Hand-over note after the visit to the drain and pipeline rental firm.

They want a tethered pipe inspection crawler: a small powered tractor that takes a zoom camera and a floodlight along a pipe to look at girth welds and liners. Hirers drop it, drag it out by its cable and return it dirty. The firm's fitter has to turn it round overnight.

What they need:
- Pipes of 300 to 450 mm bore, wet and silted. Launch chambers leave 600 mm of length, tether aside.
- One person lowers it on a rope and carries it in gloves: 22 kg at most.
- At least 0.2 m/s. It tows 200 m of tether, whose drag reaches 150 N.
- The camera must face any point round the wall squarely, and look at least 30 degrees further back than that.
- IP68. Housings must stand a pressure difference of 1 bar. A leak must show at the console before water does harm.
- When it snags, it is pulled out with up to 2,500 N. Knocks in vans and chambers reach 50 g.
- A damaged camera head is swapped at the roadside without opening the drive housing.

It must work with the reels and consoles they own: 110 V DC on 0.75 mm² cores, 140 W continuous, with video and CAN on twisted pairs. The cable plug fits an eight-way socket with an M20 x 1.5 mounting thread. The cable's strength braid ends in a shackle with a 10 mm pin and 16 mm between its cheeks.

Volume is 120 a year. This is a premium product: a crawler stuck in a pipe costs them more than a better crawler does.

On our side: we are a machine shop with an assembly bench. At this volume there is no money for casting or injection tools, and one fitter builds each crawler.

The designer's answer:

## What a 300 mm pipe allows

The smallest pipe sets the section. I take 190 mm wheels, 246 mm over their outer faces, with a cone on the outer half of each tyre. In a 300 mm bore the tread's edge touches 101 mm out, which puts the axles 16 mm below the pipe's centre. The cone then lies less than 2 mm off the wall, so soft rubber soon bears on it. Apart from the wheels, the nearest rigid corner is the floodlight's end, 34 mm from the wall.

## Pull, grip and where the motors go

150 N of drag needs 150 × 0.095 / 2 = 7.1 N m a side. Each side gets a 50 W motor with a 103:1 gearbox (8 N m) and a 2:1 bevel pair, rated 10 N m at the wheels. Speed is 5,200 / 103 / 2 = 25 rpm, or 0.25 m/s.

Grip is the tighter limit. The crawler weighs about 186 N, and the sloping wall raises the wheel load to 252 N in a 300 mm pipe and 208 N in a 450 mm one. Towing 150 N therefore needs friction of 0.60 and 0.72. All four wheels must drive, and saving weight would cost pull.

| Choice | Option | Result |
|---|---|---|
| Drive | Four motors, one per wheel | Motor and bevels take 192 mm from each axle; wheelbase 384 mm, length about 700 mm: too long |
| Drive | Two motors across the hull | 135 mm long, with 68 mm between the chains |
| Drive | **Two motors lengthwise, bevels to the rear axles, chains to the front** | Side by side they are 66 mm wide; the hull is 92 mm |
| Camera | Pan and tilt on crossed axes | Two axes must move together to follow a weld |
| Camera | **Endless roll, then pan** | Pan to 90 degrees, then roll alone follows the weld; costs a slip ring |
| Head | Built into the hull | A swap opens the drive housing |
| Head | **Sealed plug-in unit** | Costs a dock, a blind-mate plug and a gas coupler |

With 15 N m, the peak of one side, all going to one front wheel, the chain pulls 15 / 0.018 = 830 N. An 05B chain breaks at about 4.4 kN. An eccentric, turned from outside, presses a shoe on the lower run.

## Seeing all round

The roll axis is 15 mm above centre in the smallest pipe. With the camera turned up, its lens is 105 mm from the crown. The barrel sweeps 61.5 mm about the pan axis and the fork's root starts at 67 mm, so it pans 135 degrees each way. A pin stops it at 137.

| Axis | Drive gives | Clutch slips at | At the gearbox |
|---|---|---|---|
| Roll | 0.85 N m | 1.5 N m | 1.5 / 3.2 = 0.47 of 0.5 N m |
| Pan | 0.45 N m | 0.7 N m | 0.7 / 4 = 0.175 of 0.18 N m |

What the seals and the head's imbalance take is to be measured. Hirers will turn the head by hand, so each last gear is a greased clutch disc, set with a torque gauge to slip just below its gearbox's rating. The margin is thin, above all on the pan axis, where it is 3%, less than such a clutch can be trusted to hold. A lower setting or a stronger gearbox is to be worked out before release, and the setting is to be checked after wear.

For a knock I take three times the crawler's weight, 560 N, across the bezel. It acts 156.5 mm ahead of the front roll bearing, and the bearings are 24.5 mm apart: 4.1 kN and 3.6 kN, against static ratings of 5.85 and 4.3 kN. The spindle, 25 mm with a 10 mm bore, sees 59 MPa.

## Gas inside, and a dry dock

Hull and head are charged with 0.5 bar of dry nitrogen. A sensor on the control board reads the charge, so in less than 5 m of water a leak shows as falling pressure while gas is still going out. Hull, head and floodlight each have a moisture probe on a board as well, read at the console; the floodlight's is wired through the sealing sleeve by a four-core cable. A relief valve opens at 0.8 bar.

The head plugs into a dock that is closed off from the hull. Only a gas-tight socket and a self-sealing coupler pass its floor, so the hull keeps its charge during a swap. A pin clocks the head before its O-rings grip or its plug enters.

At 1 bar the lid lifts with 1.4 kN, or 140 N on each of ten M4 screws. Its 5 mm roof spans 54 mm and sees 9 MPa. Each axle has two lip seals back to back, one for gas and one for water.

## Snags and lifting

The shackle pulls on a steel eye low on the tail, so the socket carries no load. The wheels have no brake. If they don't turn back through the gears, they slide at a small part of 2,500 N.

A folding bail of 10 mm bar stands over the estimated centre of mass. At 560 N it sees about 94 MPa. Inside it is 112 mm wide for a glove, and it folds flat on the lid.

## Materials and making

At 120 a year nearly everything is cut from solid. The one mould is a simple press mould for the tyres.

| Pieces | Material | Process | What it asks of the shape |
|---|---|---|---|
| Hull, lid, side covers, can, barrel | aluminium 6061-T6 | milled, anodised | 9.5 mm corners in the 40 mm deep electronics bay |
| Fork, motor bulkhead, pinion block, motor plates | aluminium 6061-T6 | milled | mating bores cut in one set-up |
| Axles; roll spindle | stainless 17-4 PH, aged; 316 | turned, chromed under the lips, ground | lead-in cones for the seals |
| Bearing carriers, head base, trunnions | stainless 303 | turned | seats reached from the ends |
| Eye, bail ears; bail | stainless 303; 304 | milled from flat bar; bent | plain outlines; one bend radius |
| Sprockets | steel C45 | turned, teeth milled | relieved tooth sides |
| Roll and pan gears | phosphor bronze, brass, stainless 303 | hobbed | open ends for the hob |
| Tyres | NBR | pressed and cured on the disc | grooves open to the outer face |
| Camera cradle | aluminium 5052-H32 | laser-cut, bent | two bends |
| Ring and lamp windows | acrylic | laser-cut | flat panes, clamped |

Bought parts include gearmotors, bevel gears, chains, bearings, seals, camera, sapphire lens window, slip ring, converter and connectors.

## Power and wires

200 m of 0.75 mm² pair is about 9.3 ohm. At 140 W the crawler still gets 96 V, and its isolated converter accepts 66 to 160 V. It makes 36 V, and its isolation keeps motor current out of the signal ground. Eight of the slip ring's twelve ways carry 12 V, ground, CAN and video, a pair each. The leads run up the undriven fork arm and through its hollow trunnion, so no wire shows on the head.

## Build and service

Each side cover is built on the bench with its axles, chain and tensioner. Motors and pinions form one unit that slides in sideways and is fixed by two pull dowels and screws through the deck. Then come the covers, boards, lid, head and wheels. For motor service, lid, boards, two wheels with their hubs and one side cover come off, the deck's screws and dowels are drawn upward, and the unit leaves by the side.

## Check against the brief

- **300 to 450 mm bore:** met by geometry, with 34 mm free in the smallest. The hull's floor clears the pipe's by at least 85 mm for silt; grip in it is to be tested.
- **600 mm length:** met, 520 mm with the barrel swung to its longest.
- **22 kg:** met on the estimate of 19 kg; to be weighed, also with the riser, the head guard and the gritted wheels, which add to it.
- **0.2 m/s:** met, 0.25 m/s.
- **150 N of drag:** met by the motors. Grip is to be tested, and I expect a shortfall in greasy 450 mm pipes. They need a second set of wheels with carbide grit instead of rubber, to be tested at 150 N; it may mark liners, so it is also to be tried on a piece of one.
- **View:** missed in part. The camera pans square to the pipe and 45 degrees further back. But in a 450 mm pipe, where it rides low, it faces the side walls up to 19 degrees off square, and from about 30 degrees back the front wheels hide some of the wall low on each side. Larger pipes need a riser between dock and head, 75 mm high. A lower one won't do, because the head reaches 114 mm into its dock, which must pass over the nose. So halfway, in a 385 mm pipe, the head stays some 38 mm off centre and the camera up to 11 degrees off square; the firm has to say whether that will do. How far forward the riser must also set the head, to see past the wheels and clear the nose, is to be worked out, within the 600 − 520 = 80 mm left. It will shade the floodlight, which must go up too, clear of the head and of a gloved hand on the bail. Focus at 105 mm is to be tested.
- **IP68, 1 bar:** strength met for lid and arm covers, with 9 MPa and, in the covers' 3 mm roofs, 0.75 × 0.1 × 51² / 3² = 22 MPa, or 0.75 × 0.1 × 37² / 1.7² = 36 MPa where the clutch's pocket thins them to 1.7 mm, against a yield of some 240 MPa; sealing to be tested under water.
- **Leak warning:** met for hull and head in less than 5 m of water. Deeper down, and in the floodlight, which the sealing sleeve round its wire shuts off from the charge, only the moisture probes warn. In the hull the 3 g of silica gel take up about 1 g of water before the gas turns damp, while the level drive bay has 87 × 193 × 8.5 mm below the motors, which hold some 100 g between the parts. That helps with leaks at the axles and side covers. Past the lid, the tether socket or the valves, water comes in above the deck, and there, as in head and floodlight, it is soon at a board. The floodlight's heat also hides moisture from its probe. In all these places the need counts as missed until the probes are shown to warn in time. The boards there need a waterproof coating, not specified yet. How early all three warn is to be tested.
- **2,500 N:** met for the eye, with about 45 MPa in its foot, against a yield of some 200 MPa. Met for bearings and axle, with the motors off, if one wheel takes the whole pull at its tread's edge, 101 mm out. An outer ball bearing would then see 2,500 × 51.5 / 27 = 4.8 kN, against a static rating of 2.85 kN. So the outer bearings are needle roller bearings, 15 × 28 × 13 mm, which stand over 10 kN and fit inside the hubs; they see 2,500 × 51.5 / 25 = 5.2 kN. The inner ones are ball bearings, held endwise both ways between cover and carrier, and see 2,500 × 26.5 / 25 = 2.65 kN, against 2.85 kN. That margin is thin: at peak torque the chain would add 830 × 36 / 25 = 1.2 kN on a front axle. The motors therefore stay off during a pull-out, and the inner bearings are checked after one. Even then the chain carries what it takes to turn the gears back. Above (2,850 − 2,650) × 25 / 36 = 139 N, or 139 × 0.018 = 2.5 N m at a front wheel, the rating is passed, so this torque is to be measured. With the pull 26.5 mm beyond the outer bearing's middle, the 15 mm axle sees about 200 MPa, the yield of 316, so the axles are of 17-4 PH, aged to H1025, which yields at about 1,000 MPa. Missed if the snag catches the wheel's outer face, 123 mm out: the inner bearing then sees 2,500 × 48.5 / 25 = 4.85 kN. It needs a higher static rating or a wider spacing, and the carriers' M3 screws are to be worked out for the same pull.
- **50 g:** the camera cradle sees about 160 MPa, against a yield of some 190 MPa; missed if the crawler lands on its head: 50 g on 19 kg is 9.3 kN, and the rear roll bearing reaches its rating at 560 × 4.3 / 3.6 = 670 N. A guard must take such knocks, clear of the view and within the 80 mm left. With it, the whole crawler is to be drop-tested.
- **Head swap:** met, with two lock screws. They sit behind the front wheels, so the fitter needs a short key in a 34 mm gap, or takes the wheels off.
- **Reels and consoles:** met for voltage, socket and shackle. Video and CAN have a pair each, to be tried on their consoles. Protection from shock counts on an earth core in the cable and an insulation monitor in the console; the firm has yet to say whether theirs have both. The continuous draw is to be measured. At peak torque the control board alone takes 36 × 4.5 = 162 W, so short peaks pass 140 W and are to be tested on their consoles.
- **Overnight turn-round:** to be timed with the firm's fitter.
- **Premium cost:** not costed.

One more weakness stays until the riser is made. There is no camera lift, so in a 450 mm pipe the head rides 75 mm below centre and sees the crown from further off than the floor.

The model that follows doesn't have these yet:

- **Needed before release:** stronger inner axle bearings or wider spacing, head guard, lower pan clutch setting or stronger pan gearbox, waterproof coating for the boards.
- **Can follow, before the first delivery:** riser with the floodlight raised, gritted wheels.

design.py (build123d, millimetres) builds the pieces and their assembly, and ends with product, the parts list, where each made piece names the folder of its shop programs. Its other words: bodies: what moves as one, the first standing still; joins: how the copies of a body hold; joints: a tree, each at 0 in the pose drawn; stops: copies that meet at the end of a range; couples: gears, screws, belts and cables; rolls: how it runs on the floor; cables: drawn only; order: each copy with the way it comes from, and how far; show: about six seconds of the product at work; along: threaded on before the wire is fixed; yearly: how many are made in a year; spec: the ratings, loads, sizes and flows of such a product; drives: what moves each axis; tools: tool points with their payload. Part 1 of 4:

FILE: design.py
"""Tethered pipe inspection crawler: a skid-steered four-wheel tractor, a pan-and-roll zoom camera and a floodlight."""
import math
from dataclasses import dataclass
from functools import cache

from build123d import *


# ------------------------------------------------------------------ axes and pose (the crawler faces -y, front axle at y = 0)
WHEEL_D, WHEELBASE = 190, 207
AXLE_Z, ROLL_Z = WHEEL_D / 2, 126
ROLL_POSE, PAN_POSE = 42, 31
PAN_LIMIT, PAN_STOP = 135, 137  # each way from straight ahead: the controller's limit and the stop pin
SIDES = (-1, 1)

# ------------------------------------------------------------------ standards
PITCH = {2: 0.4, 2.5: 0.45, 3: 0.5, 4: 0.7, 5: 0.8, 6: 1.0, 8: 1.25}  # ISO 261 coarse
CLEAR = {2: 2.4, 2.5: 2.9, 3: 3.4, 4: 4.5, 5: 5.5, 6: 6.6, 8: 9}  # ISO 273 medium
CAP_HEAD = {2: (3.8, 1.5), 2.5: (4.5, 2), 3: (5.5, 2.5), 4: (7, 3), 5: (8.5, 4), 6: (10, 5)}  # ISO 4762: head, key
SINK = 2.24  # ISO 10642 head, in diameters
GLAND = {1: (1.5, 0.75), 1.5: (2.0, 1.15), 2: (2.7, 1.5)}  # O-ring cord: groove width, depth
BEARINGS = {"6002": (15, 32, 9, 20.4), "6902": (15, 28, 7, 19.2), "6005": (25, 47, 12, 32), "6905": (25, 42, 9, 30.2), "6801": (12, 21, 5, 14.9), "NA4902": (15, 28, 13, 20)}  # bore, outside, width, inner ring
KEYS = {8: (2, 1.2, 1.0), 15: (5, 3, 2.3)}  # DIN 6885 by shaft: width, depth in the shaft, depth in the hub
SLIP, LEAD = 0.04, 0.5  # play of a pilot on its diameter; lead-in chamfer
PRESS, PUSH = 0.02, 0.02  # a seat is so much under size where a bearing or dowel is pressed in (N7), and over where it is pushed in (H7); only one ring of a bearing is tight
FIT = 0.01  # a shaft is so much over size where a bearing is pressed on (k5), and under where it slides (g5)
END_PLAY = 0.1  # of a pair of bearings between the shoulders of its housing
DOWEL_D, DOWEL_L = 4, 12  # ISO 2338
PULL_DOWEL_D, PULL_DOWEL_THREAD = 5, (3, 6)  # DIN 7979 D, which is drawn out by a screw: its thread and how deep that is
SEAL_WASHER, SEAL_SEAT = (3.6, 7.5, 1), 7.7  # bonded sealing washer M3: bore, outside, thickness; its counterbore
LOCK_WASHER, LOCK_SEAT = (4.5, 8, 1), (8.2, 4.5)  # bonded sealing washer M4, and its counterbore
LASER_PLAY = 0.3  # round a laser-cut piece in its pocket

# ------------------------------------------------------------------ body
BODY_HALF, BODY_BOTTOM, BODY_TOP = 46, 61, 165
NOSE_Y, TAIL_Y, CHIN, TAIL_CUT = -50, 258, 23, 8
WINDOW_R, WINDOW_FRONT, WINDOW_CORNER = 24.5, 14, 5.5  # drive bay, right through the body behind the head's dock
WINDOW_ROOF, ROOF_REAR, CHAIN_WALL = 111.5, 50, 33  # it is lower under the dock; beside the dock it is only a pocket for each chain
SPROCKET_ROOM, STACK_ROOMS = (28, 31.5), ((22, 28.5), (11, 23.5))  # steps for the front axle's hub, washer and screw: diameter, floor
BAY_HALF, BAY_FRONT, BAY_REAR, BAY_R, DECK_Z, BOSS_REAR = 33, 47, 244, 9.5, 125, 67  # electronics bay; a boss in its front wall holds the roll motor's tail
LID_FRONT, LID_T, LID_PLUG, LID_EDGE, LID_SEAL, LID_GAP = 3, 8, 5, 0.8, 2.6, 0.3
LID_TOP = BODY_TOP + LID_T
LID_ROOF, LID_RIM, LID_HOLLOW_FRONT, LID_CHANNEL = 5, 6, 100, 9
LID_SCREWS = [(s * 40.5, y) for s in SIDES for y in (10, 68, 127, 188, 249)]  # clear of the floodlight and the handle
COVER_R, COVER_T, COVER_PLUG, COVER_SEAL_R, COVER_SCREW_R = 34, 7, 2.5, 26.7, 30.5  # side covers
COVER_IN, COVER_OUT = BODY_HALF - COVER_PLUG, BODY_HALF + COVER_T
HANDLE_Y, HANDLE_SWING = 78, 117.8  # the bail's pivot lies over the centre of mass; it folds back behind the floodlight
HANDLE_D, HANDLE_HALF, HANDLE_REACH, HANDLE_R, HANDLE_PIN, GRIP_D, GRIP_L = 10, 61, 85, 15, 19, 20, 88  # 112 x 68 clear for a gloved hand
EAR_X, EAR_W, EAR_L, EAR_H, EAR_SCREW, EAR_SINK = 24, 16, 31, 19, 10.5, 10
SOCKET_Z, SOCKET_M, SOCKET_PITCH, VALVE_X, VALVE_M, VALVE_PITCH = 143, 20, 1.5, 23, 8, 1
DECK_EARTH, LID_EARTH, EARTH_WASHER, TAG_T, TAG_L, TAG_BARREL = (18, 238), (-14.5, 85), (4.3, 8, 0.8), 0.8, 12, 4  # the anodising is masked round both earth studs
EYE_Z, EYE_T, EYE_H, EYE_FOOT, EYE_REACH, EYE_R, EYE_D, EYE_SCREW = 95, 15, 52, 8, 24, 11, 12, 20  # towing eye

# ------------------------------------------------------------------ wheel drive; stations are measured from the centre plane
AXLE_D, DRIVE_AXLE_IN, STUB_AXLE_IN, AXLE_OUT = 15, 12, 32.5, 118.5  # the rear axles are driven; the front ones end beside the head
AXLE_BEARINGS, BEARING_SPACER_D = (45, 68), 19  # a ball bearing holds the axle endwise; the needle bearing outside it stands a snag of 2,500 N on one wheel
HUB_SEAT, TRACK_LEAD = 98.5, (1, 2.2)  # the hard-chromed seal track ends in a cone for the lips and in the hub's shoulder
DRIVE_KEY, STUB_KEY, HUB_KEY, MOTOR_KEY = (13.5, 30), (STUB_AXLE_IN, 10), (99, 18), (4, 20)  # start, length
KEY_W, KEY_SEAT, KEY_WAY = KEYS[AXLE_D]
CARRIER_D, CARRIER_FLANGE_D, CARRIER_FLANGE_T, CARRIER_NOSE_D, CARRIER_END, CARRIER_PCD, CARRIER_WEB_D, CARRIER_RING = 38, 55, 4, 37, 97, 46, 25, 49
AXLE_SEAL, AXLE_SEALS = (20, 30, 7), (82.5, 89.5)  # back to back: the inner lip keeps the gas in, the outer the water out
CHAIN_PITCH, CHAIN_LINKS, ROLLER_D, CHAIN_INSIDE, CHAIN_PLATE, CHAIN_HIGH, CHAIN_X = 8, 66, 5, 3, 0.8, 7.1, 38.5  # ISO 606 05B-1
CHAIN_PIN_D, CHAIN_PIN_L = 2.3, 8.6  # the riveted pins stand out of the plates
SPROCKET_TEETH, SPROCKET_TIP, SPROCKET_T, SPROCKET_HUB, SPROCKET_IN, SHIM_T = 14, 39, 2.8, 26, 32, 1
SPROCKET_R = CHAIN_PITCH / 2 / math.sin(math.pi / SPROCKET_TEETH)
TOOTH_RELIEF, TOOTH_SIDE_R = 1, CHAIN_PITCH  # ISO 606: both sides of a tooth curve in toward its tip, which leads it between the chain's plates
RELIEF_START_R = SPROCKET_TIP / 2 - math.sqrt(TOOTH_RELIEF * (2 * TOOTH_SIDE_R - TOOTH_RELIEF))
CLAMP = 0.5  # each axle ends short of its hubs, so that its end washers clamp them
STACK_WASHER, END_WASHER_D, END_WASHER_T = (5.3, 20, 3), 28, 4
BEVEL_MODULE, BEVEL_PINION, BEVEL_WHEEL, BEVEL_FACE = 1.5, 15, 30, 8
PINION_BEARINGS, PINION_END, PINION_LIP_D = (26.5, 42), 53.5, 26  # from the apex of the cones; the pinion's own bearings take all its tooth forces
MOTOR_X, MOTOR_D, MOTOR_PILOT, MOTOR_PCD, MOTOR_SHAFT, MOTOR_SHAFT_L = 17, 32, 21, 26, 8, 25
BULKHEAD_T, BULKHEAD_HALF, BULKHEAD_FLANGE, FLANGE_SCREW_AT = 8, 33, 34, -26
BULKHEAD_Y = WHEELBASE - PINION_BEARINGS[1] - BEARINGS["6902"][2] - BULKHEAD_T
BLOCK_T, BLOCK_SCREW, BLOCK_DOWEL, DECK_SCREW_X, DECK_DOWEL_X, DECK_DOWEL_DEEP = 24, (27, 18.5), 15, 8, 18, 4.5
SHOE_L, SHOE_R, SHOE_ABOVE, SHOE_BELOW, SHOE_T, SHOE_SINK, SHOE_PIN = 40, 60, 7.5, 7, 8.7, 2.6, 8  # the shoe rocks on its pin and presses the lower run inward
ECCENTRIC_D, ECCENTRIC_T, ECCENTRIC_THROW, ECCENTRIC_M, ECCENTRIC_END, ECCENTRIC_SLOT = 24, 6, 7, 8, 61, 1.5
ECCENTRIC_SET = 40  # from its lowest point, with a new chain; turned on from outside, it lifts the shoe 12 mm more and takes up 4.8 mm

# ------------------------------------------------------------------ wheels
HUB_D, HUB_IN, HUB_FACE = 65, 58, 86
HUB_SPIGOT, HUB_CUP, HUB_STEP, HUB_BOSS, HUB_OUT, WHEEL_PCD = 45, CARRIER_NOSE_D + 2, 103, 28, AXLE_OUT + CLAMP, 55  # the cup shields the seals from grit
HUB_HOLE_D, HUB_HOLE_AT, HUB_HOLE_ANGLE = 4, 67, -13
TYRE_IN, TREAD_OUT, TYRE_OUT, SHOULDER_R = 80, 101, 123, 68
LUGS, LUG_PHASE, GROOVE_ANGLE, GROOVE_DEEP, SIPE_ANGLE, SIPE_DEEP = 25, 12.5, 6, 6.5, 1, 2.5
DISC_R, DISC_LIP_R, DISC_DISH_R, DISC_WEB = 70, 55, 50, 7

# ------------------------------------------------------------------ head roll; stations run back from the nose face
BASE_D, BASE_T, BASE_WEB_D, BASE_WEB_T, BASE_ROOM_D = 80, 5.5, 31, 2.5, 40
PLUG_D, PLUG_L, PLUG_RINGS, PLUG_LOCK = 64, 30, (4.5, 9.5), 26.5  # the lock screws lie behind the O-rings, which never pass their holes; out, they vent the dock
PLUG_CONE, PLUG_LEAD = 30, 0.7  # lead-in of the O-rings: angle, width
HEAD_KEY_AT, HEAD_KEY_L, HEAD_KEY_PLAY = (36, 135), 24, 0.2  # a pin in the collar clocks the head 18.5 mm from home; the O-rings grip at 10, the plug enters at 10
ROLL_BEARINGS = {"6005": 1, "6905": 27}  # 560 N across the bezel put 4.1 and 3.6 kN on them; their static ratings are 5.85 and 4.3 kN
ROLL_SEAL, GAS_SEAL, GAS_SEAL_IN = (35, 52, 6), (25, 35, 6), 20.5  # one lip faces the water, one the gas
ROLL_SEAL_LEAD, GAS_SEAL_LEAD = (1.5, 2.8), (0.75, 1.5)  # cones on the spindle for their lips: depth, length
FLANGE_D, FLANGE_T, FORK_SEAT, FLANGE_PCD, FLANGE_ANGLE = 72, 5, -11, 62, 63
SPINDLE_BORE, SPINDLE_NOSE_D, SPINDLE_NOSE_L, SPINDLE_M, SPINDLE_PITCH, SPINDLE_FLATS, SPINDLE_END = 10, 20, 6, 14, 1, 12.5, 51
ROLL_MODULE, ROLL_TEETH, ROLL_PINION_TEETH = 0.5, 64, 20
ROLL_CENTRES = ROLL_MODULE * (ROLL_TEETH + ROLL_PINION_TEETH) / 2
ROLL_GEAR_T, ROLL_WASHER_D, ROLL_WASHER_T = 5, 28, 1.5
ROLL_SPRING, ROLL_SPRING_SET = (14.2, 28, 0.8), 1.4  # 1.8 high when free; the greased clutch is set by torque to slip at 1.5 N m, about 600 N
NUT_D, NUT_T, NUT_PINS, MAGNET_D, MAGNET_T = 24, 5, 19, 3, 2
ROLL_PLATE_D, ROLL_PLATE_IN, ROLL_PLATE_OUT, ROLL_PLATE_FLOOR, ROLL_PLATE_PCD, PLATE_PIN = 55, 37, 54.5, 3, 49, (3, 8)
GEAR_ROOM_D, GEAR_ROOM_END, NUT_ROOM_D, PINION_ROOM_W, MOTOR_WALL_IN, MOTOR_WALL_OUT = 35, 43.5, 29, 20, 48.3, 50.8
ROLL_MOTOR_D, ROLL_MOTOR_L, ROLL_MOTOR_PILOT, SMALL_SCREWS, SMALL_SHAFT, ROLL_PINION_HUB = 16, 60, 7, 6.5, 3, 8
SLIP_RING_D, SLIP_RING_L, SLIP_FLANGE_D, SLIP_FLANGE_T, SLIP_PCD, HALL_R, HALL_D, HALL_L = 12.5, 19.5, 24, 2.4, 19, 14.6, 4, 12
CAN_BORE, CAN_WALL, CAN_SPIGOT_END, CAN_RING, CAN_FLOOR, CAN_STEP, CAN_OUT, CAN_END = 59, 1.75, 40, 34, 58, 60.5, 84, 114  # the can seals the head, which plugs in as one unit
HUMP_FLAT, HUMP_CORNER, HUMP_STEP, CAN_TUBE_D, CAN_TUBE_AT, CAN_TUBE_FLOOR = 9.5, 7.5, 0.1, 19, (0, 19.8), 2  # behind its step the can lies over the drive motors, and ends in a tube round the roll motor
CAN_POST, CAN_POST_L, PLUG_POST_L = (17, -6.3), 25, 18  # can and plug stand on posts on the roll plate, so the plug is wired before the can slides over it
HEAD_PLUG_AT, HEAD_PLUG_D, HEAD_PLUG_NOSE, HEAD_PLUG_TIP, HEAD_PLUG_REAR, PLUG_EAR, SOCKET_FLANGE_T = (19, 9), 12, 10, 94.5, 4, (9.5, 110), 3
VENT_AT, VENT_M, VENT_PITCH, VENT_NOSE, VENT_TIP, COUPLER_D = (-22, -3), 6, 0.75, 4, 93, 8  # the body's gas reaches the head through a coupling that shuts both ways
DOCK_GAP, DOCK_END = 0.5, 87.5  # the dock is a closed room in the nose, outside the gas charge

# ------------------------------------------------------------------ fork and head pan; stations run out along the pan axis
ARM_R, ARM_IN, ARM_OUT, ROOT_HALF, ROOT_FRONT, ROOT_REAR, ROOT_FILLET, ARM_CORNER = 28, 33.5, 42.5, 36, 67, 96, 7.5, 3
CAP_INSET, CAP_TOP, CAP_BEVEL = 0.4, 53.5, 9.5
CAP_WALL, CAP_ROOF, CAP_SEAL_IN, CAP_BOSS_D, CAP_SINK, CLUTCH_ROOM = 9.6, 50.5, 3.2, 12, 2.7, 1.3
NOSE_SCREW, NOSE_BOSS_D = (17, 15.5), 10  # two screws near the seal hold the cover's nose down
SLOT_AT, SLOT_W, SLOT_HALF, SLOT_R, PAN_PLATE_HALF, PAN_PLATE_IN, PAN_PLATE_T = 79, 16, 21, 5.5, 28, 36.5, 2
PAN_MODULE, PAN_TEETH, IDLER_TEETH, PAN_PINION_TEETH, PAN_GEAR_IN, PAN_GEAR_T = 0.5, 68, 60, 17, 44, 3
IDLER_HUB, PAN_PINION_HUB, PAN_MOTOR_PILOT = 10, 7, 4
IDLERS = (PAN_MODULE * (PAN_TEETH + IDLER_TEETH) / 2, PAN_MODULE * (PAN_TEETH + 3 * IDLER_TEETH) / 2)
PINION_ANGLE = math.degrees(math.acos((SLOT_AT - IDLERS[1]) / (PAN_MODULE * (IDLER_TEETH + PAN_PINION_TEETH) / 2)))
PINION_Y = (SLOT_AT - IDLERS[1]) * math.tan(math.radians(PINION_ANGLE))
POST_D, POST_HEX, POST_M, POST_PITCH, POST_STUD, POST_RELIEF, POST_TOP = 6, 7, 4, 0.5, 5, 1.3, 49
PAN_CORD, PAN_GROOVE_D, PAN_GROOVE_W, PAN_SEAL_AT, PAN_BEARING_IN = 1.78, 15.1, 2, 35.3, 37.5  # an X-ring seals both ways
TRUNNION_D, TRUNNION_M, TRUNNION_PITCH, TRUNNION_SEAT, TRUNNION_RING, TRUNNION_BORE = 12, 10, 0.75, 27.5, 29.7, 6
TRUNNION_PILOT, TRUNNION_LEAD = 11.5, 1  # the pilot and its groove pass freely through the X-ring, which then rides up a cone on to the journal
TRUNNION_STEP_D, TRUNNION_HEAD_D, TRUNNION_FLATS, RING_MAGNET = 14.5, 20, 17, (10, 20, 3)
TRUNNION_HEAD_T, WAVE_SPRING = 1, (12.2, 15, 1)  # 2 high when free; it takes up the end play of both pan bearings with about 30 N
CLUTCH_SPRING, CLUTCH_SET = (11.2, 22.5, 0.6), 1  # 1.4 high when free; the greased clutch is set by torque to slip at 0.7 N m, about 370 N
CLUTCH_WASHER_D, CLUTCH_WASHER_T, CLUTCH_FLATS, CLUTCH_NUT_T = 23, 0.8, 8, 2.5
STOP_R, STOP_D, STOP_DEEP = 13, 3, 2.5

# ------------------------------------------------------------------ camera barrel; stations run forward from the pan axis
BARREL_R, BARREL_HALF, BARREL_CORNER, BARREL_REAR, SWEEP_R = 41, 32, 5, -56, 61.5
BAND_IN, BEZEL_IN, BEZEL_OUT, BEZEL_EDGE, REAR_EDGE = 12, 34, 42.5, 0.8, 2.5
FLUTE_R, FLUTE_DEEP, FLUTE_PITCH, FLUTE_ENDS = 8, 2, 20, (-5, -3, -12, -3, -5)
ROOM_HALF, ROOM_HIGH, ROOM_R, ROOM_FLOOR, BAND_PLUG, BAND_SEAL_IN, TUNNEL_D = 22, 32, 7.5, -46, 2, 1.5, 36
TIE_SEAT, TIES, BEZEL_SCREWS, BEZEL_SCREW_SEAT = -21, (27, 14), (26, 5.5), 18.5
LENS_D, LENS_CONE, GLASS_D, GLASS_T, GLASS_IN = 38, 3.5, 42, 3, 35.5
CUSHION_D, CUSHION_T, BAFFLE_END = 44, 0.5, GLASS_IN - 0.4
ARC_IN, ARC_OUT, ARC_HALF, ARC_FOOT, ARC_CORNER, ARC_SKIN, ARC_RIB_X, ARC_RIB, ARC_GLASS_T = 26.5, 36.5, 27.5, 11, 1.6, 1.5, 13, 1.2, 2
ARC_LIP, ARC_PLAY, ARC_GASKET_T, ARC_GASKET_SET = 2, 0.2, 1.5, 1.2  # each pane is clamped between a gasket under the bezel's lip and a rim of the front housing
ARC_WIRE_Y, ARC_SCREW_Y = 28.7, 28.7
PORT_D, PORT_DEEP, PORT_M, PORT_PITCH, PORT_PINS, PORT_HOLLOW = 40, 4, 30, 1, 12, (24, 4.5)  # rear cap, over the plugs of the camera's harness
CAMERA_W, CAMERA_BELOW, CAMERA_ABOVE, CAMERA_REAR, CAMERA_FRONT, CAMERA_LENS_D, CAMERA_LENS_L = 32, 18, 24, -29, 30, 30, 21
CAMERA_SCREWS = [(s * 11, z) for s in SIDES for z in (-20, 0)]
CRADLE_T, CRADLE_REAR, CRADLE_LOW, CRADLE_HIGH, CRADLE_SCREWS, CRADLE_STUDS, CRADLE_STUD_L = 1.5, -33.5, 31, 20, (10, 26.5), (-8, 14), 6

# ------------------------------------------------------------------ floodlight; depths run back from its face
LAMP_Y, LAMP_Z, LAMP_PITCH, LAMP_SAG, LAMP_R, LAMP_RIM = 16, 201.5, 40, 4.7, 21.5, 3.5
LAMP_FACE_T, LAMP_DEEP, LAMP_GLASS_T, REFLECTOR_D, REFLECTOR_L, REFLECTOR_GAP = 16, 46, 3, 34, 17, 0.4
RIM_LIP, RIM_WALL, RIM_DEEP, RIM_SCREW_AT, RIM_SCREW_ANGLE = 1.2, 1.5, 12.5, 9, 8.5  # the rim holds the pane down on an O-ring
PANE_PLAY, PANE_FLOAT, LAMP_OPENING, REFLECTOR_SEAT = 0.4, 0.2, 33, 7  # the pane has room to grow with heat, round its edge and under it
LAMP_ROOM_R, LAMP_SEAL_R, LAMP_SEAT, LAMP_WIRE_Y, LAMP_WIRE_D, SLEEVE_D, SLEEVE_L = 17.5, 19.5, -20.5, -11.5, 6, 5.5, 17
LAMP_CABLE_D = 2  # four cores, filled against water: 12 V and ground, and 3.3 V and signal of the moisture probe
LAMP_BOLT_X, LAMP_BOLT_AT, LAMP_BOLT_SEAT, FOOT_HALF, FOOT_DEEP = 26, 37, 18.5, 31, 18
LAMP_TIES = [(s * 20, y) for s in SIDES for y in (11, -13.5)]
LAMP_LEDS = [(-LAMP_PITCH, -LAMP_SAG), (0, 0), (LAMP_PITCH, -LAMP_SAG)]
LAMP_BOARD_SCREWS = [(s * 20, -1.2) for s in SIDES]
FOOT_T, FOOT_RING, LAMP_DROP = LAMP_Z + LAMP_SEAT - LID_TOP, 9, LAMP_Y + LAMP_BOLT_AT

# ------------------------------------------------------------------ boards: length, width, screw holes and sockets in their own plane
BOARD_T, THIN_BOARD_T, SPACER_L, POWER_SPACER_L, BOARD_WASHER = 1.6, 1.0, 6, 18, 1
CONTROL_Y, CONTROL_SIZE, POWER_Y, POWER_SIZE, BOARD_EDGE = 118, (60, 96), 202, (60, 62), 4.5
CONVERTER_SIZE, CONVERTER_SCREW = (58, 37, 13), (23.6, 13.1)  # a quarter brick, on the deck under the power board
WHEEL_BRIDGE, GAP_PAD = (15.5, -25), (12, 20, SPACER_L + 0.5)  # a soft pad under each wheel bridge leads its heat into the deck
HEAD_BOARD_FRONT, HEAD_BOARD_NECK, HEAD_BOARD_REAR, HEAD_BOARD_W, HEAD_TONGUE_W, HEAD_BOARD_SCREW, HEAD_BOARD_HOLE = 11, 24.5, 70, 38, 20, 13.5, 9.5
CAMERA_BOARD_Y, CAMERA_BOARD_SIZE = 3, (34, 48)
PROBE_SIZE, PROBE_AT = (2.5, 2.5, 0.9), ((0, 10), (47, 0), (20, 5))  # moisture probes on the control, head and lamp boards
CONTROL_PLUGS = {"supply": (10, 42), "tether": (-12, 43), "right motor": (-25, -24), "left motor": (25, -24), "head": (-8, -42), "roll": (0, -34)}
POWER_PLUGS = {"converter": (0, 22), "supply": (0, -25), "lamp": (25, 0)}  # the lamp's pins lie midway between the converter's screws
HEAD_PLUGS = {"slip ring": (66, 11.8), "motor": (66, -11.8), "camera supply": (22.3, 4.8), "camera signals": (22.3, -4.8)}
CAMERA_PLUGS = {"supply": (7.5, 2), "signals": (7.5, -5.5), "camera": (-13, 0), "upper": (0, 20), "lower": (0, -20)}


# ================================================================== tools of the drawing
def polar(r, angle):
    return r * math.cos(math.radians(angle)), r * math.sin(math.radians(angle))


def circle_of(r, count, start=0):
    return [polar(r, start + 360 * k / count) for k in range(count)]


def four(x, y):
    return [(i * x, j * y) for i in SIDES for j in SIDES]


def top(z):
    return Plane.XY.offset(z)


def under(z):
    """A face that looks down; x is kept, so y is turned round."""
    return Plane((0, 0, z), (1, 0, 0), (0, 0, -1))


def flipped(points):
    return [(x, -y) for x, y in points]


def flank(side, x, y=0, z=0):
    """A face that looks along x, with its own y up."""
    return Plane((side * x, y, z), (0, side, 0), (side, 0, 0))


def dock(station):
    """A face across the roll axis that looks out of the nose; its x is the head's, so y is turned round."""
    return Plane((0, NOSE_Y + station, ROLL_Z), (-1, 0, 0), (0, -1, 0))


def radial(r, angle, z):
    return Plane((*polar(r, angle), z), (*polar(1, angle + 90), 0.5), (*polar(1, angle), 0))


def arm(side, x):
    """A face of a fork arm: its x runs back from the pan axis, its z outward."""
    return Plane((side * x, 0, 0), (0, 0, -1), (side, 0, 0))


@dataclass(frozen=True)
class Holes:
    """Like holes in one face. A tapped or reamed hole is drawn at its full diameter for its depth, over a deeper core hole."""
    face: Plane
    at: list
    d: float
    depth: float
    pitch: float = 0
    through: bool = False
    sink: float = 0
    head: tuple = ()  # counterbore: diameter, depth
    flat: bool = False
    ream: bool = False

    @property
    def core(self):
        return round(self.d - 0.2, 1) if self.ream else round(self.d - self.pitch, 1 if self.pitch > 0.5 else 2)

    @property
    def drilled(self):
        return self.depth + (0 if self.through else 1 if self.ream else 2 * self.pitch)


def tapped(face, at, d, depth, pitch=None, **more):
    return Holes(face, at, d, depth, pitch or PITCH[d], **more)


def clearance(face, at, d, depth, sunk=False, **more):
    return Holes(face, at, CLEAR[d], depth, through=True, sink=SINK * d + 0.04 if sunk else 0, **more)


def section(*corners):
    """Half the section of a turned piece: corners (r, z), or (r, z, chamfer)."""
    points = []
    for k, corner in enumerate(corners):
        here = Vector(corner[:2])
        near = [Vector(corners[n % len(corners)][:2]) for n in (k - 1, k + 1)]
        points += [here + (p - here).normalized() * corner[2] for p in near] if len(corner) > 2 else [here]
    with BuildSketch(Plane.XZ) as half:
        Polygon(*[(p.X, p.Y) for p in points], align=None)
    return half.sketch


def ring_groove(r, z, cord):
    """The corners of an O-ring groove in a shaft, toward +z."""
    wide, deep = GLAND[cord]
    return (r, z - wide / 2), (r - deep, z - wide / 2), (r - deep, z + wide / 2), (r, z + wide / 2)


@cache
def drill_shape(d, depth, core, drilled, pointed, sink, head):
    mouth = [(head[0] / 2, 1), (head[0] / 2, -head[1]), (d / 2, -head[1])] if head else [(sink / 2, 1), (sink / 2, 0), (d / 2, (d - sink) / 2)] if sink else [(d / 2, 1)]
    foot = [(core / 2, -depth), (core / 2, -drilled)] if drilled > depth else []
    with BuildPart() as shape:
        revolve(section((0, 1), *mouth, (d / 2, -depth), *foot, (0, -drilled - 0.3 * core * pointed)), Axis.Z)
    return shape.part


def drill(*sets):
    """Cuts sets of holes out of the piece in hand."""
    for h in sets:
        shape = drill_shape(h.d, h.depth + 0.5 * h.through, h.core, h.drilled, not (h.through or h.flat), h.sink, h.head)
        with Locations(*[h.face * Pos(x, y) for x, y in h.at]):
            add(shape, mode=Mode.SUBTRACT)


def seal_groove(outline, cord, face):
    """Cuts an O-ring groove along outline(0) into a face; outline(g) is the same line, g further out."""
    wide, deep = GLAND[cord]
    extrude(face * (outline(wide / 2) - outline(-wide / 2)), deep, dir=-face.z_dir, mode=Mode.SUBTRACT)


def keyway(z0, z1, shaft=AXLE_D):
    wide, _, deep = KEYS[shaft]
    with Locations((0, 0, (z0 + z1) / 2)):
        Box(wide, shaft / 2 + deep, z1 - z0 + 2, align=(Align.CENTER, Align.MIN, Align.CENTER), mode=Mode.SUBTRACT)


def parallel_key(start, length, shaft=AXLE_D):
    """A key to DIN 6885 A as it lies in its seat, toward +y."""
    wide, deep, _ = KEYS[shaft]
    with BuildPart() as key:
        with BuildSketch(Plane.XZ.offset(deep - shaft / 2)), Locations((0, start + length / 2)):
            SlotOverall(length, wide, rotation=90)
        extrude(amount=-wide)
    return key.part


def stadium(r):
    with BuildSketch() as s:
        SlotCenterToCenter(WHEELBASE, 2 * r)
    return s.sketch


def bay(grow=0, front=BAY_FRONT, rear=BAY_REAR):
    with BuildSketch() as s:
        with Locations((0, (front + rear) / 2)):
            RectangleRounded(2 * (BAY_HALF + grow), rear - front + 2 * grow, max(BAY_R + grow, 7.5))
    return s.sketch


def bay_floor():
    """The bay below the top of the boss."""
    with BuildSketch() as s:
        add(bay(front=BOSS_REAR))
        for x, y in WELLS:
            SlotCenterPoint((x, BOSS_REAR), (x, y), 2 * BAY_R)
    return s.sketch


def drive_bay():
    """The part of the drive bay that runs right through, from the side."""
    low, high = AXLE_Z - WINDOW_R, AXLE_Z + WINDOW_R
    with BuildSketch() as s:
        with BuildLine():
            FilletPolyline((WHEELBASE, low), (WINDOW_FRONT, low), (WINDOW_FRONT, WINDOW_ROOF), (ROOF_REAR, WINDOW_ROOF), radius=WINDOW_CORNER)
            FilletPolyline((ROOF_REAR, WINDOW_ROOF), (ROOF_REAR, high), (WHEELBASE, high), radius=WINDOW_CORNER)
            ThreePointArc((WHEELBASE, high), (WHEELBASE + WINDOW_R, AXLE_Z), (WHEELBASE, low))
        make_face()
    return s.sketch


def sprocket_room():
    with BuildSketch() as s:
        SlotCenterPoint((WINDOW_FRONT, AXLE_Z), (0, AXLE_Z), SPROCKET_ROOM[0])
    return s.sketch


def hump(grow=0):
    """The inside of the head's can behind its step: round, with a flat below."""
    with BuildSketch() as s:
        Circle(CAN_BORE / 2 + grow)
        with Locations((0, -HUMP_FLAT - grow)):
            Rectangle(2 * CAN_BORE, CAN_BORE, align=(Align.CENTER, Align.MIN), mode=Mode.INTERSECT)
        fillet([v for v in s.vertices() if v.Y < -HUMP_FLAT / 2], HUMP_CORNER + grow)
    return s.sketch


def two_flats(d, across):
    """The section of a shaft with a flat toward +x and -x."""
    with BuildSketch() as s:
        Circle(d / 2)
        Rectangle(across, 2 * d, mode=Mode.INTERSECT)
    return s.sketch


def arm_outline(grow, corner):
    """A fork arm from the side: round at the pan axis, widening to its root."""
    taper = math.degrees(math.atan2(ROOT_HALF, ROOT_REAR) - math.asin(ARM_R / math.hypot(ROOT_HALF, ROOT_REAR)))
    x, y = polar(ARM_R + grow, 90 + taper)
    rear = ROOT_REAR + grow
    high = y + (rear - x) * math.tan(math.radians(taper))
    with BuildSketch() as s:
        with BuildLine():
            ThreePointArc((x, y), (-ARM_R - grow, 0), (x, -y))
            Polyline((x, -y), (rear, -high), (rear, high), (x, y))
        make_face()
        if corner:
            fillet(s.vertices().group_by(Axis.X)[-1], corner)
    return s.sketch


def barrel_outline(grow=0):
    """The barrel from the front: a circle with two flats."""
    with BuildSketch() as s:
        Circle(BARREL_R + grow)
        Rectangle(2 * (BARREL_HALF + grow), 4 * BARREL_R, mode=Mode.INTERSECT)
        fillet(s.vertices(), BARREL_CORNER + grow)
    return s.sketch


def light_arc(grow=0, ribs=False):
    """One arc of the ring light; with ribs, its three openings."""
    with BuildSketch() as s:
        with Locations((0, ARC_FOOT - grow)):
            Rectangle(2 * (ARC_HALF + grow), BARREL_R, align=(Align.CENTER, Align.MIN))
        Circle(ARC_OUT + grow, mode=Mode.INTERSECT)
        Circle(ARC_IN - grow, mode=Mode.SUBTRACT)
        if ribs:
            with GridLocations(2 * ARC_RIB_X, 0, 2, 1):
                Rectangle(ARC_RIB, 4 * BARREL_R, mode=Mode.SUBTRACT)
        fillet(s.vertices(), ARC_CORNER + grow)
    return s.sketch


def kidney(r):
    with BuildSketch() as s:
        with BuildLine(mode=Mode.PRIVATE) as line:
            ThreePointArc(*LAMP_LEDS)
        SlotArc(line.wire(), 2 * r)
    return s.sketch


def tooth_flank(module, teeth, backlash):
    """Half an involute tooth of 20 degrees, root to tip: (radius, half angle in degrees)."""
    pitch = module * teeth / 2
    base, root, tip = pitch * math.cos(math.radians(20)), pitch - 1.25 * module, pitch + module
    involute = lambda r: math.tan(a := math.acos(min(base / r, 1))) - a
    start = max(base, root)
    radii = [root] * (root < base - 0.01) + [start + (tip - start) * k / 4 for k in range(5)]
    return [(r, math.degrees((math.pi * module / 2 - backlash) / (2 * pitch) + involute(pitch) - involute(r))) for r in radii]


def spur(module, teeth):
    side = tooth_flank(module, teeth, 0.08 * module)
    tooth = [(r, -a) for r, a in side] + [(side[-1][0], 0)] + side[::-1]
    with BuildSketch() as s:
        Polygon(*[polar(r, a + 360 * k / teeth) for k in range(teeth) for r, a in tooth], align=None)
    return s.sketch


def meshing(phase, teeth, toward, other):
    """The turn that sets a gear in mesh with one of the given phase, seen from that one in the direction toward."""
    return toward + 180 + 180 / other + (toward - phase) * teeth / other


# ================================================================== hole patterns
COVER_SCREWS = [(45 * k, s * COVER_SCREW_R) for s in SIDES for k in range(-2, 3)] + [(i * (WHEELBASE / 2 + x), j * y) for x, y in [polar(COVER_SCREW_R, 40)] for i, j in four(1, 1)]
AXLE_SEATS = [(s * WHEELBASE / 2, 0) for s in SIDES]
CARRIER_SCREWS = circle_of(CARRIER_PCD / 2, 4, 45)
MOTOR_SCREWS = circle_of(MOTOR_PCD / 2, 4, 45)
WHEEL_SCREWS = circle_of(WHEEL_PCD / 2, 4, 45)
ROLL_PLATE_SCREWS = circle_of(ROLL_PLATE_PCD / 2, 3, 30)
PLATE_PIN_AT, CAN_SCREWS = polar(ROLL_PLATE_PCD / 2, 210), [(s * CAN_POST[0], s * CAN_POST[1]) for s in SIDES]
PLUG_EARS = circle_of(PLUG_EAR[0], 2, PLUG_EAR[1])
PLUG_SCREWS = [(HEAD_PLUG_AT[0] + x, HEAD_PLUG_AT[1] + y) for x, y in PLUG_EARS]
SLIP_SCREWS = circle_of(SLIP_PCD / 2, 3, 90)
HALL_AT = (-HALL_R, 0)
WELLS = [(s * (BAY_HALF - BAY_R), BAY_FRONT + BAY_R) for s in SIDES]  # the motors' cables come up through the deck on both sides of the boss
FLANGE_SCREWS = four(*polar(FLANGE_PCD / 2, FLANGE_ANGLE))
BLOCK_MIDDLE = BULKHEAD_T + BLOCK_T / 2
BLOCK_SCREWS, BLOCK_DOWELS = four(*BLOCK_SCREW), [(0, s * BLOCK_DOWEL) for s in SIDES]
DECK_SCREWS, DECK_DOWELS, FLANGE_DECK_SCREWS = ([(s * x, y) for s in SIDES] for x, y in ((DECK_SCREW_X, BLOCK_MIDDLE), (DECK_DOWEL_X, BLOCK_MIDDLE), (MOTOR_X, FLANGE_SCREW_AT)))
EAR_SCREWS = [(0, s * EAR_SCREW) for s in SIDES]
NOSE_SCREWS = [(NOSE_SCREW[0], s * NOSE_SCREW[1]) for s in SIDES]
LAMP_BOLTS = [(s * LAMP_BOLT_X, 0) for s in SIDES]
POSTS = [(x, 0) for x in IDLERS]
PAN_PLATE_SCREWS = [(SLOT_AT, s * (SLOT_HALF + PAN_PLATE_HALF) / 2) for s in SIDES]
PAN_MOTOR_SCREWS = [(SLOT_AT, PINION_Y + s * SMALL_SCREWS) for s in SIDES]
ROLL_MOTOR_SCREWS = [(s * SMALL_SCREWS, ROLL_CENTRES) for s in SIDES]
HEAD_BOARD_SCREWS = [(IDLERS[0], s * HEAD_BOARD_SCREW) for s in SIDES]
ARC_SCREWS = [(s * ARC_RIB_X, ARC_SCREW_Y) for s in SIDES]
CRADLE_FEET = [(s * CRADLE_SCREWS[0], -CRADLE_SCREWS[1]) for s in SIDES]
CONTROL_HOLES, POWER_HOLES = (four(w / 2 - BOARD_EDGE, l / 2 - BOARD_EDGE) for w, l in (CONTROL_SIZE, POWER_SIZE))
DECK_POSTS = [(x, CONTROL_Y + y) for x, y in CONTROL_HOLES] + [(x, POWER_Y + y) for x, y in POWER_HOLES]
CONVERTER_SCREWS = four(*CONVERTER_SCREW)
DECK_T = DECK_Z - AXLE_Z - WINDOW_R
TAIL_FACE = Plane((0, TAIL_Y, 0), (-1, 0, 0), (0, 1, 0))
CENTRE = [(0, 0)]

# The chain: straight along the top, round both sprockets, and up over the crown of the shoe.
RUN_LINKS = (CHAIN_LINKS - SPROCKET_TEETH) // 4
SPROCKET_TURN = math.degrees((RUN_LINKS * CHAIN_PITCH - WHEELBASE / 2) / SPROCKET_R)
WRAP = [(WHEELBASE / 2 + x, y) for x, y in (polar(SPROCKET_R, 90 - SPROCKET_TURN - 360 * k / SPROCKET_TEETH) for k in range(SPROCKET_TEETH // 2 + 1))]
CROWN_SLOPE = math.atan2(CHAIN_PITCH / 2, SHOE_R + CHAIN_HIGH / 2)
RUN_SLOPE = math.acos((WRAP[-1][0] / CHAIN_PITCH - math.cos(CROWN_SLOPE)) / (RUN_LINKS - 1))
CHAIN_CREST = WRAP[-1][1] + CHAIN_PITCH * ((RUN_LINKS - 1) * math.sin(RUN_SLOPE) + math.sin(CROWN_SLOPE))
SHOE_Y = CHAIN_CREST - (SHOE_R + CHAIN_HIGH / 2) / math.cos(CROWN_SLOPE) + SHOE_R - SHOE_ABOVE
ECCENTRIC_AT = tuple(round(v + pin, 2) for v, pin in zip(polar(ECCENTRIC_THROW, 90 + ECCENTRIC_SET), (0, SHOE_Y)))

# ================================================================== body
DOCK_WALL, BOSS_TOP = BAY_FRONT - NOSE_Y - DOCK_END, BODY_TOP - LID_PLUG - LID_GAP
BODY_HOLES = {
    "lid": tapped(top(BODY_TOP), LID_SCREWS, 4, 10),
    "boards": tapped(top(DECK_Z), DECK_POSTS, 3, DECK_T + 1),
    "converter": tapped(top(DECK_Z), [(x, POWER_Y + y) for x, y in CONVERTER_SCREWS], 3, DECK_T + 2.5, through=True),
    "drive": clearance(top(DECK_Z), [(x, BULKHEAD_Y + y) for x, y in DECK_SCREWS + FLANGE_DECK_SCREWS], 4, DECK_T),
    "dowels": Holes(top(DECK_Z), [(x, BULKHEAD_Y + y) for x, y in DECK_DOWELS], PULL_DOWEL_D - PRESS, DECK_T, through=True, ream=True),
    "earth": tapped(top(DECK_Z), [DECK_EARTH], 4, 8),
    "key": Holes(dock(0), flipped([polar(*HEAD_KEY_AT)]), DOWEL_D + HEAD_KEY_PLAY, HEAD_KEY_L - BASE_T + 1.5, sink=DOWEL_D + HEAD_KEY_PLAY + 2 * LEAD),
    "head": Holes(dock(DOCK_END), flipped([HEAD_PLUG_AT]), HEAD_PLUG_D + PUSH, DOCK_WALL + 4, sink=HEAD_PLUG_D + 2 * LEAD, ream=True),
    "head screws": tapped(dock(DOCK_END), flipped(PLUG_SCREWS), 3, 6),
    "gas": Holes(dock(DOCK_END), flipped([VENT_AT]), COUPLER_D - PRESS, DOCK_WALL + 2, through=True, sink=COUPLER_D + 0.6, ream=True),
    **{("cover", s): tapped(flank(s, BODY_HALF, WHEELBASE / 2, AXLE_Z), COVER_SCREWS, 3, 7) for s in SIDES},
    **{("lock", s): clearance(flank(s, BODY_HALF, NOSE_Y + PLUG_LOCK, ROLL_Z), CENTRE, 4, BODY_HALF - PLUG_D / 2, head=LOCK_SEAT) for s in SIDES},
    "socket": tapped(TAIL_FACE, [(0, SOCKET_Z)], SOCKET_M, TAIL_Y - BAY_REAR, SOCKET_PITCH, through=True),
    "valves": tapped(TAIL_FACE, [(s * VALVE_X, SOCKET_Z) for s in SIDES], VALVE_M, TAIL_Y - BAY_REAR + 1, VALVE_PITCH, through=True),
    "eye": tapped(TAIL_FACE, [(0, EYE_Z + s * EYE_SCREW) for s in SIDES], 6, 14),
}
HEAD_SOCKET = Holes(dock(0), CENTRE, PLUG_D, PLUG_L + 1, flat=True)  # H8
DOCK_DRUM = Holes(dock(0), CENTRE, CAN_BORE + 2 * (CAN_WALL + DOCK_GAP), CAN_STEP + DOCK_GAP, flat=True)
DOCK_TUBE = Holes(dock(DOCK_END), flipped([CAN_TUBE_AT]), CAN_TUBE_D + 2 * (CAN_WALL + DOCK_GAP), CAN_END + DOCK_GAP - DOCK_END, flat=True)
CABLE_WELLS = Holes(top(DECK_Z), WELLS, 2 * BAY_R, DECK_Z - WINDOW_ROOF, through=True)
STACK_STEPS = {s: [Holes(flank(s, SPROCKET_ROOM[1], 0, AXLE_Z), CENTRE, d, SPROCKET_ROOM[1] - floor, flat=True) for d, floor in STACK_ROOMS] for s in SIDES}


def dock_hump():
    return dock(DOCK_END) * hump(CAN_WALL + DOCK_GAP).rotate(Axis.Z, 180)


def make_body():
    """The head's dock is closed all round, so the hull keeps its gas and stays dry while a head is changed."""
    seat, cone = LID_FRONT - LID_GAP, PLUG_LEAD / math.tan(math.radians(PLUG_CONE))
    with BuildPart() as body:
        with BuildSketch(Plane.YZ):
            Polygon((NOSE_Y, LID_TOP), (NOSE_Y, BODY_BOTTOM + CHIN), (NOSE_Y + CHIN, BODY_BOTTOM), (TAIL_Y - TAIL_CUT, BODY_BOTTOM), (TAIL_Y, BODY_BOTTOM + TAIL_CUT),
                    (TAIL_Y, BODY_TOP), (seat, BODY_TOP), (seat, LID_TOP), align=None)
        extrude(amount=BODY_HALF, both=True)
        extrude(Plane.YZ * drive_bay(), BODY_HALF, both=True, mode=Mode.SUBTRACT)
        for side in SIDES:
            extrude(flank(side, CHAIN_WALL, WHEELBASE / 2, AXLE_Z) * stadium(WINDOW_R), BODY_HALF, mode=Mode.SUBTRACT)
            extrude(Plane.YZ.offset(side * SPROCKET_ROOM[1]) * sprocket_room(), side * BODY_HALF, mode=Mode.SUBTRACT)
            drill(*STACK_STEPS[side])
        extrude(top(BODY_TOP) * bay(), BOSS_TOP - BODY_TOP, mode=Mode.SUBTRACT)
        extrude(top(BOSS_TOP) * bay_floor(), DECK_Z - BOSS_TOP, mode=Mode.SUBTRACT)
        seal_groove(lambda g: bay(LID_SEAL + g), 2, top(BODY_TOP))
        extrude(dock_hump(), DOCK_END, mode=Mode.SUBTRACT)
        drill(CABLE_WELLS, HEAD_SOCKET, DOCK_DRUM, DOCK_TUBE, *BODY_HOLES.values())
        with Locations(dock(cone / 2)):  # lead-in of the O-rings
            Cone(PLUG_D / 2, PLUG_D / 2 + PLUG_LEAD, cone, mode=Mode.SUBTRACT)
    return body.part


LID_HOLES = {
    "screws": clearance(top(LID_TOP), LID_SCREWS, 4, LID_T, sunk=True),
    "lamp": tapped(top(LID_TOP), [(x, LAMP_DROP) for x, _ in LAMP_BOLTS], 4, 9.5),
    "wire": Holes(top(LID_TOP), [(0, LAMP_DROP)], SLEEVE_D, LID_ROOF, through=True),
    "handle": tapped(top(LID_TOP), [(s * EAR_X, HANDLE_Y + y) for s in SIDES for _, y in EAR_SCREWS], 4, 8.5),
    "earth": tapped(under(BODY_TOP - LID_PLUG), flipped([LID_EARTH]), 4, 8),
}


def lid_hollow():
    """Room over the boards, and a channel that takes the floodlight's wire over the boss"""
    with BuildSketch() as s:
        add(bay(-LID_RIM, front=LID_HOLLOW_FRONT - LID_RIM))
        SlotCenterPoint((0, LID_HOLLOW_FRONT), (0, LAMP_DROP), LID_CHANNEL)
    return s.sketch


def make_lid():
    with BuildPart() as lid:
        with BuildSketch(top(BODY_TOP)), Locations((0, (LID_FRONT + TAIL_Y) / 2)):
            Rectangle(2 * BODY_HALF, TAIL_Y - LID_FRONT)
        extrude(amount=LID_T)
        chamfer(lid.edges().group_by(Axis.Z)[-1], LID_EDGE)
        extrude(top(BODY_TOP) * bay(-0.15), -LID_PLUG)
        extrude(top(BODY_TOP - LID_PLUG) * lid_hollow(), LID_PLUG + LID_T - LID_ROOF, mode=Mode.SUBTRACT)
        drill(*LID_HOLES.values())
    return lid.part


def make_handle():
    """A bail whose ends are its pivot pins; it also takes the hook of the lowering rope"""
    half = [(HANDLE_PIN, 0), (HANDLE_HALF, 0), (HANDLE_HALF, HANDLE_REACH)]
    with BuildPart() as handle:
        with BuildLine() as path:
            FilletPolyline(*half, *[(-x, y) for x, y in half[::-1]], radius=HANDLE_R)
        with BuildSketch(Plane.YZ.offset(HANDLE_PIN)):
            Circle(HANDLE_D / 2)
        sweep(path=path.wire())
    return handle.part


EAR_HOLES = {
    "pin": Holes(flank(1, EAR_W / 2, 0, GRIP_D / 2), CENTRE, HANDLE_D + 0.3, EAR_X + EAR_W / 2 - HANDLE_PIN + 0.5, flat=True, sink=HANDLE_D + 1.3),
    "screws": clearance(top(EAR_H), EAR_SCREWS, 4, EAR_H, head=(7.5, EAR_SINK)),
}


def make_handle_ear():
    with BuildPart() as ear:
        with BuildSketch():
            RectangleRounded(EAR_W, EAR_L, 3)
        extrude(amount=EAR_H)
        chamfer(ear.edges().group_by(Axis.Z)[-1], 0.3)
        drill(*EAR_HOLES.values())
    return ear.part


EYE_HOLES = {
    "eye": Holes(top(EYE_T / 2), [(0, EYE_REACH)], EYE_D, EYE_T, through=True),
    "screws": clearance(Plane((0, EYE_FOOT, 0), (1, 0, 0), (0, 1, 0)), [(s * EYE_SCREW, 0) for s in SIDES], 6, EYE_FOOT),
}

def make_towing_eye():
    with BuildPart() as eye:
        with BuildSketch() as outline:
            Rectangle(EYE_H, EYE_FOOT, align=(Align.CENTER, Align.MIN))
            Rectangle(2 * EYE_R, EYE_REACH, align=(Align.CENTER, Align.MIN))
            fillet([v for v in outline.vertices() if abs(v.Y - EYE_FOOT) < 0.01 and abs(v.X) < EYE_R + 1], 3.2)
            with Locations((0, EYE_REACH)):
                Circle(EYE_R)
        extrude(amount=EYE_T / 2, both=True)
        drill(*EYE_HOLES.values())
    return eye.part


# ================================================================== wheel drive
COVER_HOLES = {
    "screws": clearance(top(COVER_OUT), COVER_SCREWS, 3, COVER_T),
    "carriers": tapped(top(COVER_OUT), [(a + x, y) for a, _ in AXLE_SEATS for x, y in CARRIER_SCREWS], 3, 5),
    "eccentric": clearance(top(COVER_OUT), [ECCENTRIC_AT], ECCENTRIC_M, COVER_OUT - COVER_IN - ECCENTRIC_T),
}
COVER_SEATS = Holes(top(COVER_OUT), AXLE_SEATS, CARRIER_D, COVER_OUT - AXLE_BEARINGS[0] + END_PLAY, flat=True, sink=CARRIER_D + 2 * LEAD)  # its floor holds the bearings in
COVER_BORES = Holes(top(COVER_OUT), AXLE_SEATS, SPROCKET_HUB + 2, COVER_OUT - COVER_IN, through=True)
ECCENTRIC_SEAT = Holes(under(COVER_IN), flipped([ECCENTRIC_AT]), ECCENTRIC_D, ECCENTRIC_T, flat=True, sink=ECCENTRIC_D + 1.6)


def make_side_cover():
    with BuildPart() as cover:
        extrude(top(BODY_HALF) * stadium(COVER_R), COVER_T)
        chamfer(cover.edges().group_by(Axis.Z)[-1], LEAD)
        extrude(top(BODY_HALF) * stadium(WINDOW_R - SLIP), -COVER_PLUG)
        chamfer(cover.edges().group_by(Axis.Z)[0], LEAD)
        seal_groove(lambda g: stadium(COVER_SEAL_R + g), 1.5, under(BODY_HALF))
        drill(COVER_SEATS, COVER_BORES, ECCENTRIC_SEAT, *COVER_HOLES.values())
    return cover.part


CARRIER_HOLES = clearance(top(COVER_OUT + CARRIER_FLANGE_T), CARRIER_SCREWS, 3, CARRIER_FLANGE_T, sunk=True)


def make_bearing_carrier():
    """Its shoulder and the cover hold the ball bearing endwise; the ring of the needle bearing is bonded in against the web."""
    seat, needle = BEARINGS["6002"][1] + PUSH, BEARINGS["NA4902"][1] + PUSH
    shoulder, floor = AXLE_BEARINGS[0] + BEARINGS["6002"][2], AXLE_BEARINGS[1] + BEARINGS["NA4902"][2]
    r, start, flange = (CARRIER_D - SLIP) / 2, AXLE_BEARINGS[0], COVER_OUT + CARRIER_FLANGE_T
    with BuildPart() as carrier:
        revolve(section((seat / 2, start, LEAD), (r, start, LEAD), *ring_groove(r, CARRIER_RING, 1.5), (r, COVER_OUT), (CARRIER_FLANGE_D / 2, COVER_OUT),
                        (CARRIER_FLANGE_D / 2, flange, 0.3), (CARRIER_NOSE_D / 2, flange), (CARRIER_NOSE_D / 2, CARRIER_END, 1), (AXLE_SEAL[1] / 2, CARRIER_END, LEAD),
                        (AXLE_SEAL[1] / 2, AXLE_SEALS[0]), (CARRIER_WEB_D / 2, AXLE_SEALS[0]), (CARRIER_WEB_D / 2, floor), (needle / 2, floor),
                        (needle / 2, shoulder, LEAD), (seat / 2, shoulder)), Axis.Z)
        drill(CARRIER_HOLES)
    return carrier.part


TRACK_D, TRACK_IN, TRACK_OUT = AXLE_SEAL[0] - SLIP, AXLE_BEARINGS[1] + BEARINGS["NA4902"][2], HUB_SEAT - TRACK_LEAD[1]  # the track passes through the needles
TRACK_CHROME = [(TRACK_D, lip - 1.6, lip + 1.6) for lip in (AXLE_SEALS[1] + s * 0.7 * AXLE_SEAL[2] for s in SIDES)]  # a band under each lip, ground flush after plating: diameter, start, end
STUB_SEAT = (STUB_KEY[0] - KEY_W, STUB_KEY[1] + 1.5 * KEY_W)  # it runs out of the axle's end, and takes a square-ended key


def axle_holes(start):
    return {"inner": tapped(under(start), CENTRE, 5, 11), "outer": tapped(top(AXLE_OUT), CENTRE, 6, 13)}


def axle(start, key):
    """Both bearings, the sprocket and what lies inboard of it are clamped against one end of the seal track, the hub against the other."""
    r, journal, track, (inner, outer), wide = (AXLE_D - FIT) / 2, (AXLE_D + FIT) / 2, TRACK_D / 2, AXLE_BEARINGS, BEARINGS["6002"][2]
    keys = [parallel_key(*key), parallel_key(*HUB_KEY)]
    with BuildPart() as shaft:
        revolve(section((0, start), (r, start, LEAD), (r, inner), (journal, inner), (journal, inner + wide), (r, inner + wide), (r, outer), (journal, outer), (journal, TRACK_IN),
                        (track, TRACK_IN), (track, TRACK_OUT), (track - TRACK_LEAD[0], HUB_SEAT), (r, HUB_SEAT), (r, AXLE_OUT, LEAD), (0, AXLE_OUT)), Axis.Z)
        add(keys, mode=Mode.SUBTRACT)
        drill(*axle_holes(start).values())
    return shaft.part


def make_drive_axle():
    return axle(DRIVE_AXLE_IN, DRIVE_KEY)


def make_stub_axle():
    return axle(STUB_AXLE_IN, STUB_SEAT)


def bearing_spacer(stations, name):
    """A sleeve between the inner rings of a pair of bearings."""
    bore, r, start, end = (BEARINGS[name][0] + 0.1) / 2, BEARING_SPACER_D / 2, stations[0] + BEARINGS[name][2], stations[1]
    with BuildPart() as sleeve:
        revolve(section((bore, start, 0.3), (r, start), (r, end), (bore, end, 0.3)), Axis.Z)
    return sleeve.part


def make_axle_spacer():
    return bearing_spacer(AXLE_BEARINGS, "6002")


def make_pinion_spacer():
    return bearing_spacer(PINION_BEARINGS, "6902")


def make_sprocket():
    out, bore, seat = AXLE_BEARINGS[0] - SHIM_T, (AXLE_D + SLIP / 2) / 2, ROLLER_D / 2 + 0.1
    rollers = circle_of(SPROCKET_R, SPROCKET_TEETH, 90)
    with BuildSketch() as teeth:
        Circle(SPROCKET_R - 0.6)
        for a, b in zip(rollers, rollers[1:] + rollers[:1]):  # a flank is the path of the next roller
            add(Face(Wire.make_circle(CHAIN_PITCH - seat - 0.05, Plane((*a, 0)))) & Face(Wire.make_circle(CHAIN_PITCH - seat - 0.05, Plane((*b, 0)))))
        with Locations(*rollers):
            Circle(seat, mode=Mode.SUBTRACT)
    with BuildPart() as sprocket:
        with BuildSketch(Plane.XZ):
            with BuildLine():
                low, high = (CHAIN_X + side * SPROCKET_T / 2 for side in SIDES)
                Polyline((RELIEF_START_R, low), (SPROCKET_HUB / 2 - 1, low), (SPROCKET_HUB / 2 - 1, high), (RELIEF_START_R, high))
                tip = Line((SPROCKET_TIP / 2, low + TOOTH_RELIEF), (SPROCKET_TIP / 2, high - TOOTH_RELIEF))
                TangentArc((RELIEF_START_R, low), tip @ 0, tangent=(1, 0))
                TangentArc((RELIEF_START_R, high), tip @ 1, tangent=(1, 0))
            make_face()
        revolve(axis=Axis.Z)
        extrude(top(CHAIN_X) * teeth.sketch, SPROCKET_T, both=True, mode=Mode.INTERSECT)
        revolve(section((bore, SPROCKET_IN, LEAD), (SPROCKET_HUB / 2, SPROCKET_IN, LEAD), (SPROCKET_HUB / 2, out, LEAD), (bore, out, LEAD)), Axis.Z)
        keyway(SPROCKET_IN, out)
    return sprocket.part


BEVEL_IN = DRIVE_AXLE_IN - CLAMP
SHOE_OUT = COVER_IN - END_PLAY
SHOE_PIN_END, ECCENTRIC_RING = SHOE_OUT - SHOE_T + SHOE_SINK - END_PLAY, COVER_IN + ECCENTRIC_T / 2
SHOE_HOLE = Holes(under(SHOE_OUT - SHOE_T), CENTRE, SHOE_PIN + 0.1, SHOE_T, through=True, head=(9.5, SHOE_SINK))
SHOE_SCREW = tapped(under(SHOE_PIN_END), [(0, ECCENTRIC_THROW)], 3, 6.5)


def make_chain_shoe():
    with BuildPart() as shoe:
        with BuildSketch(top(SHOE_OUT)) as outline:
            with Locations((0, SHOE_ABOVE - SHOE_R)):
                Circle(SHOE_R)
            with Locations((0, -SHOE_BELOW)):
                Rectangle(SHOE_L, SHOE_R, align=(Align.CENTER, Align.MIN), mode=Mode.INTERSECT)
            fillet(outline.vertices(), 3)
        extrude(amount=-SHOE_T)
        drill(SHOE_HOLE)
    return shoe.part
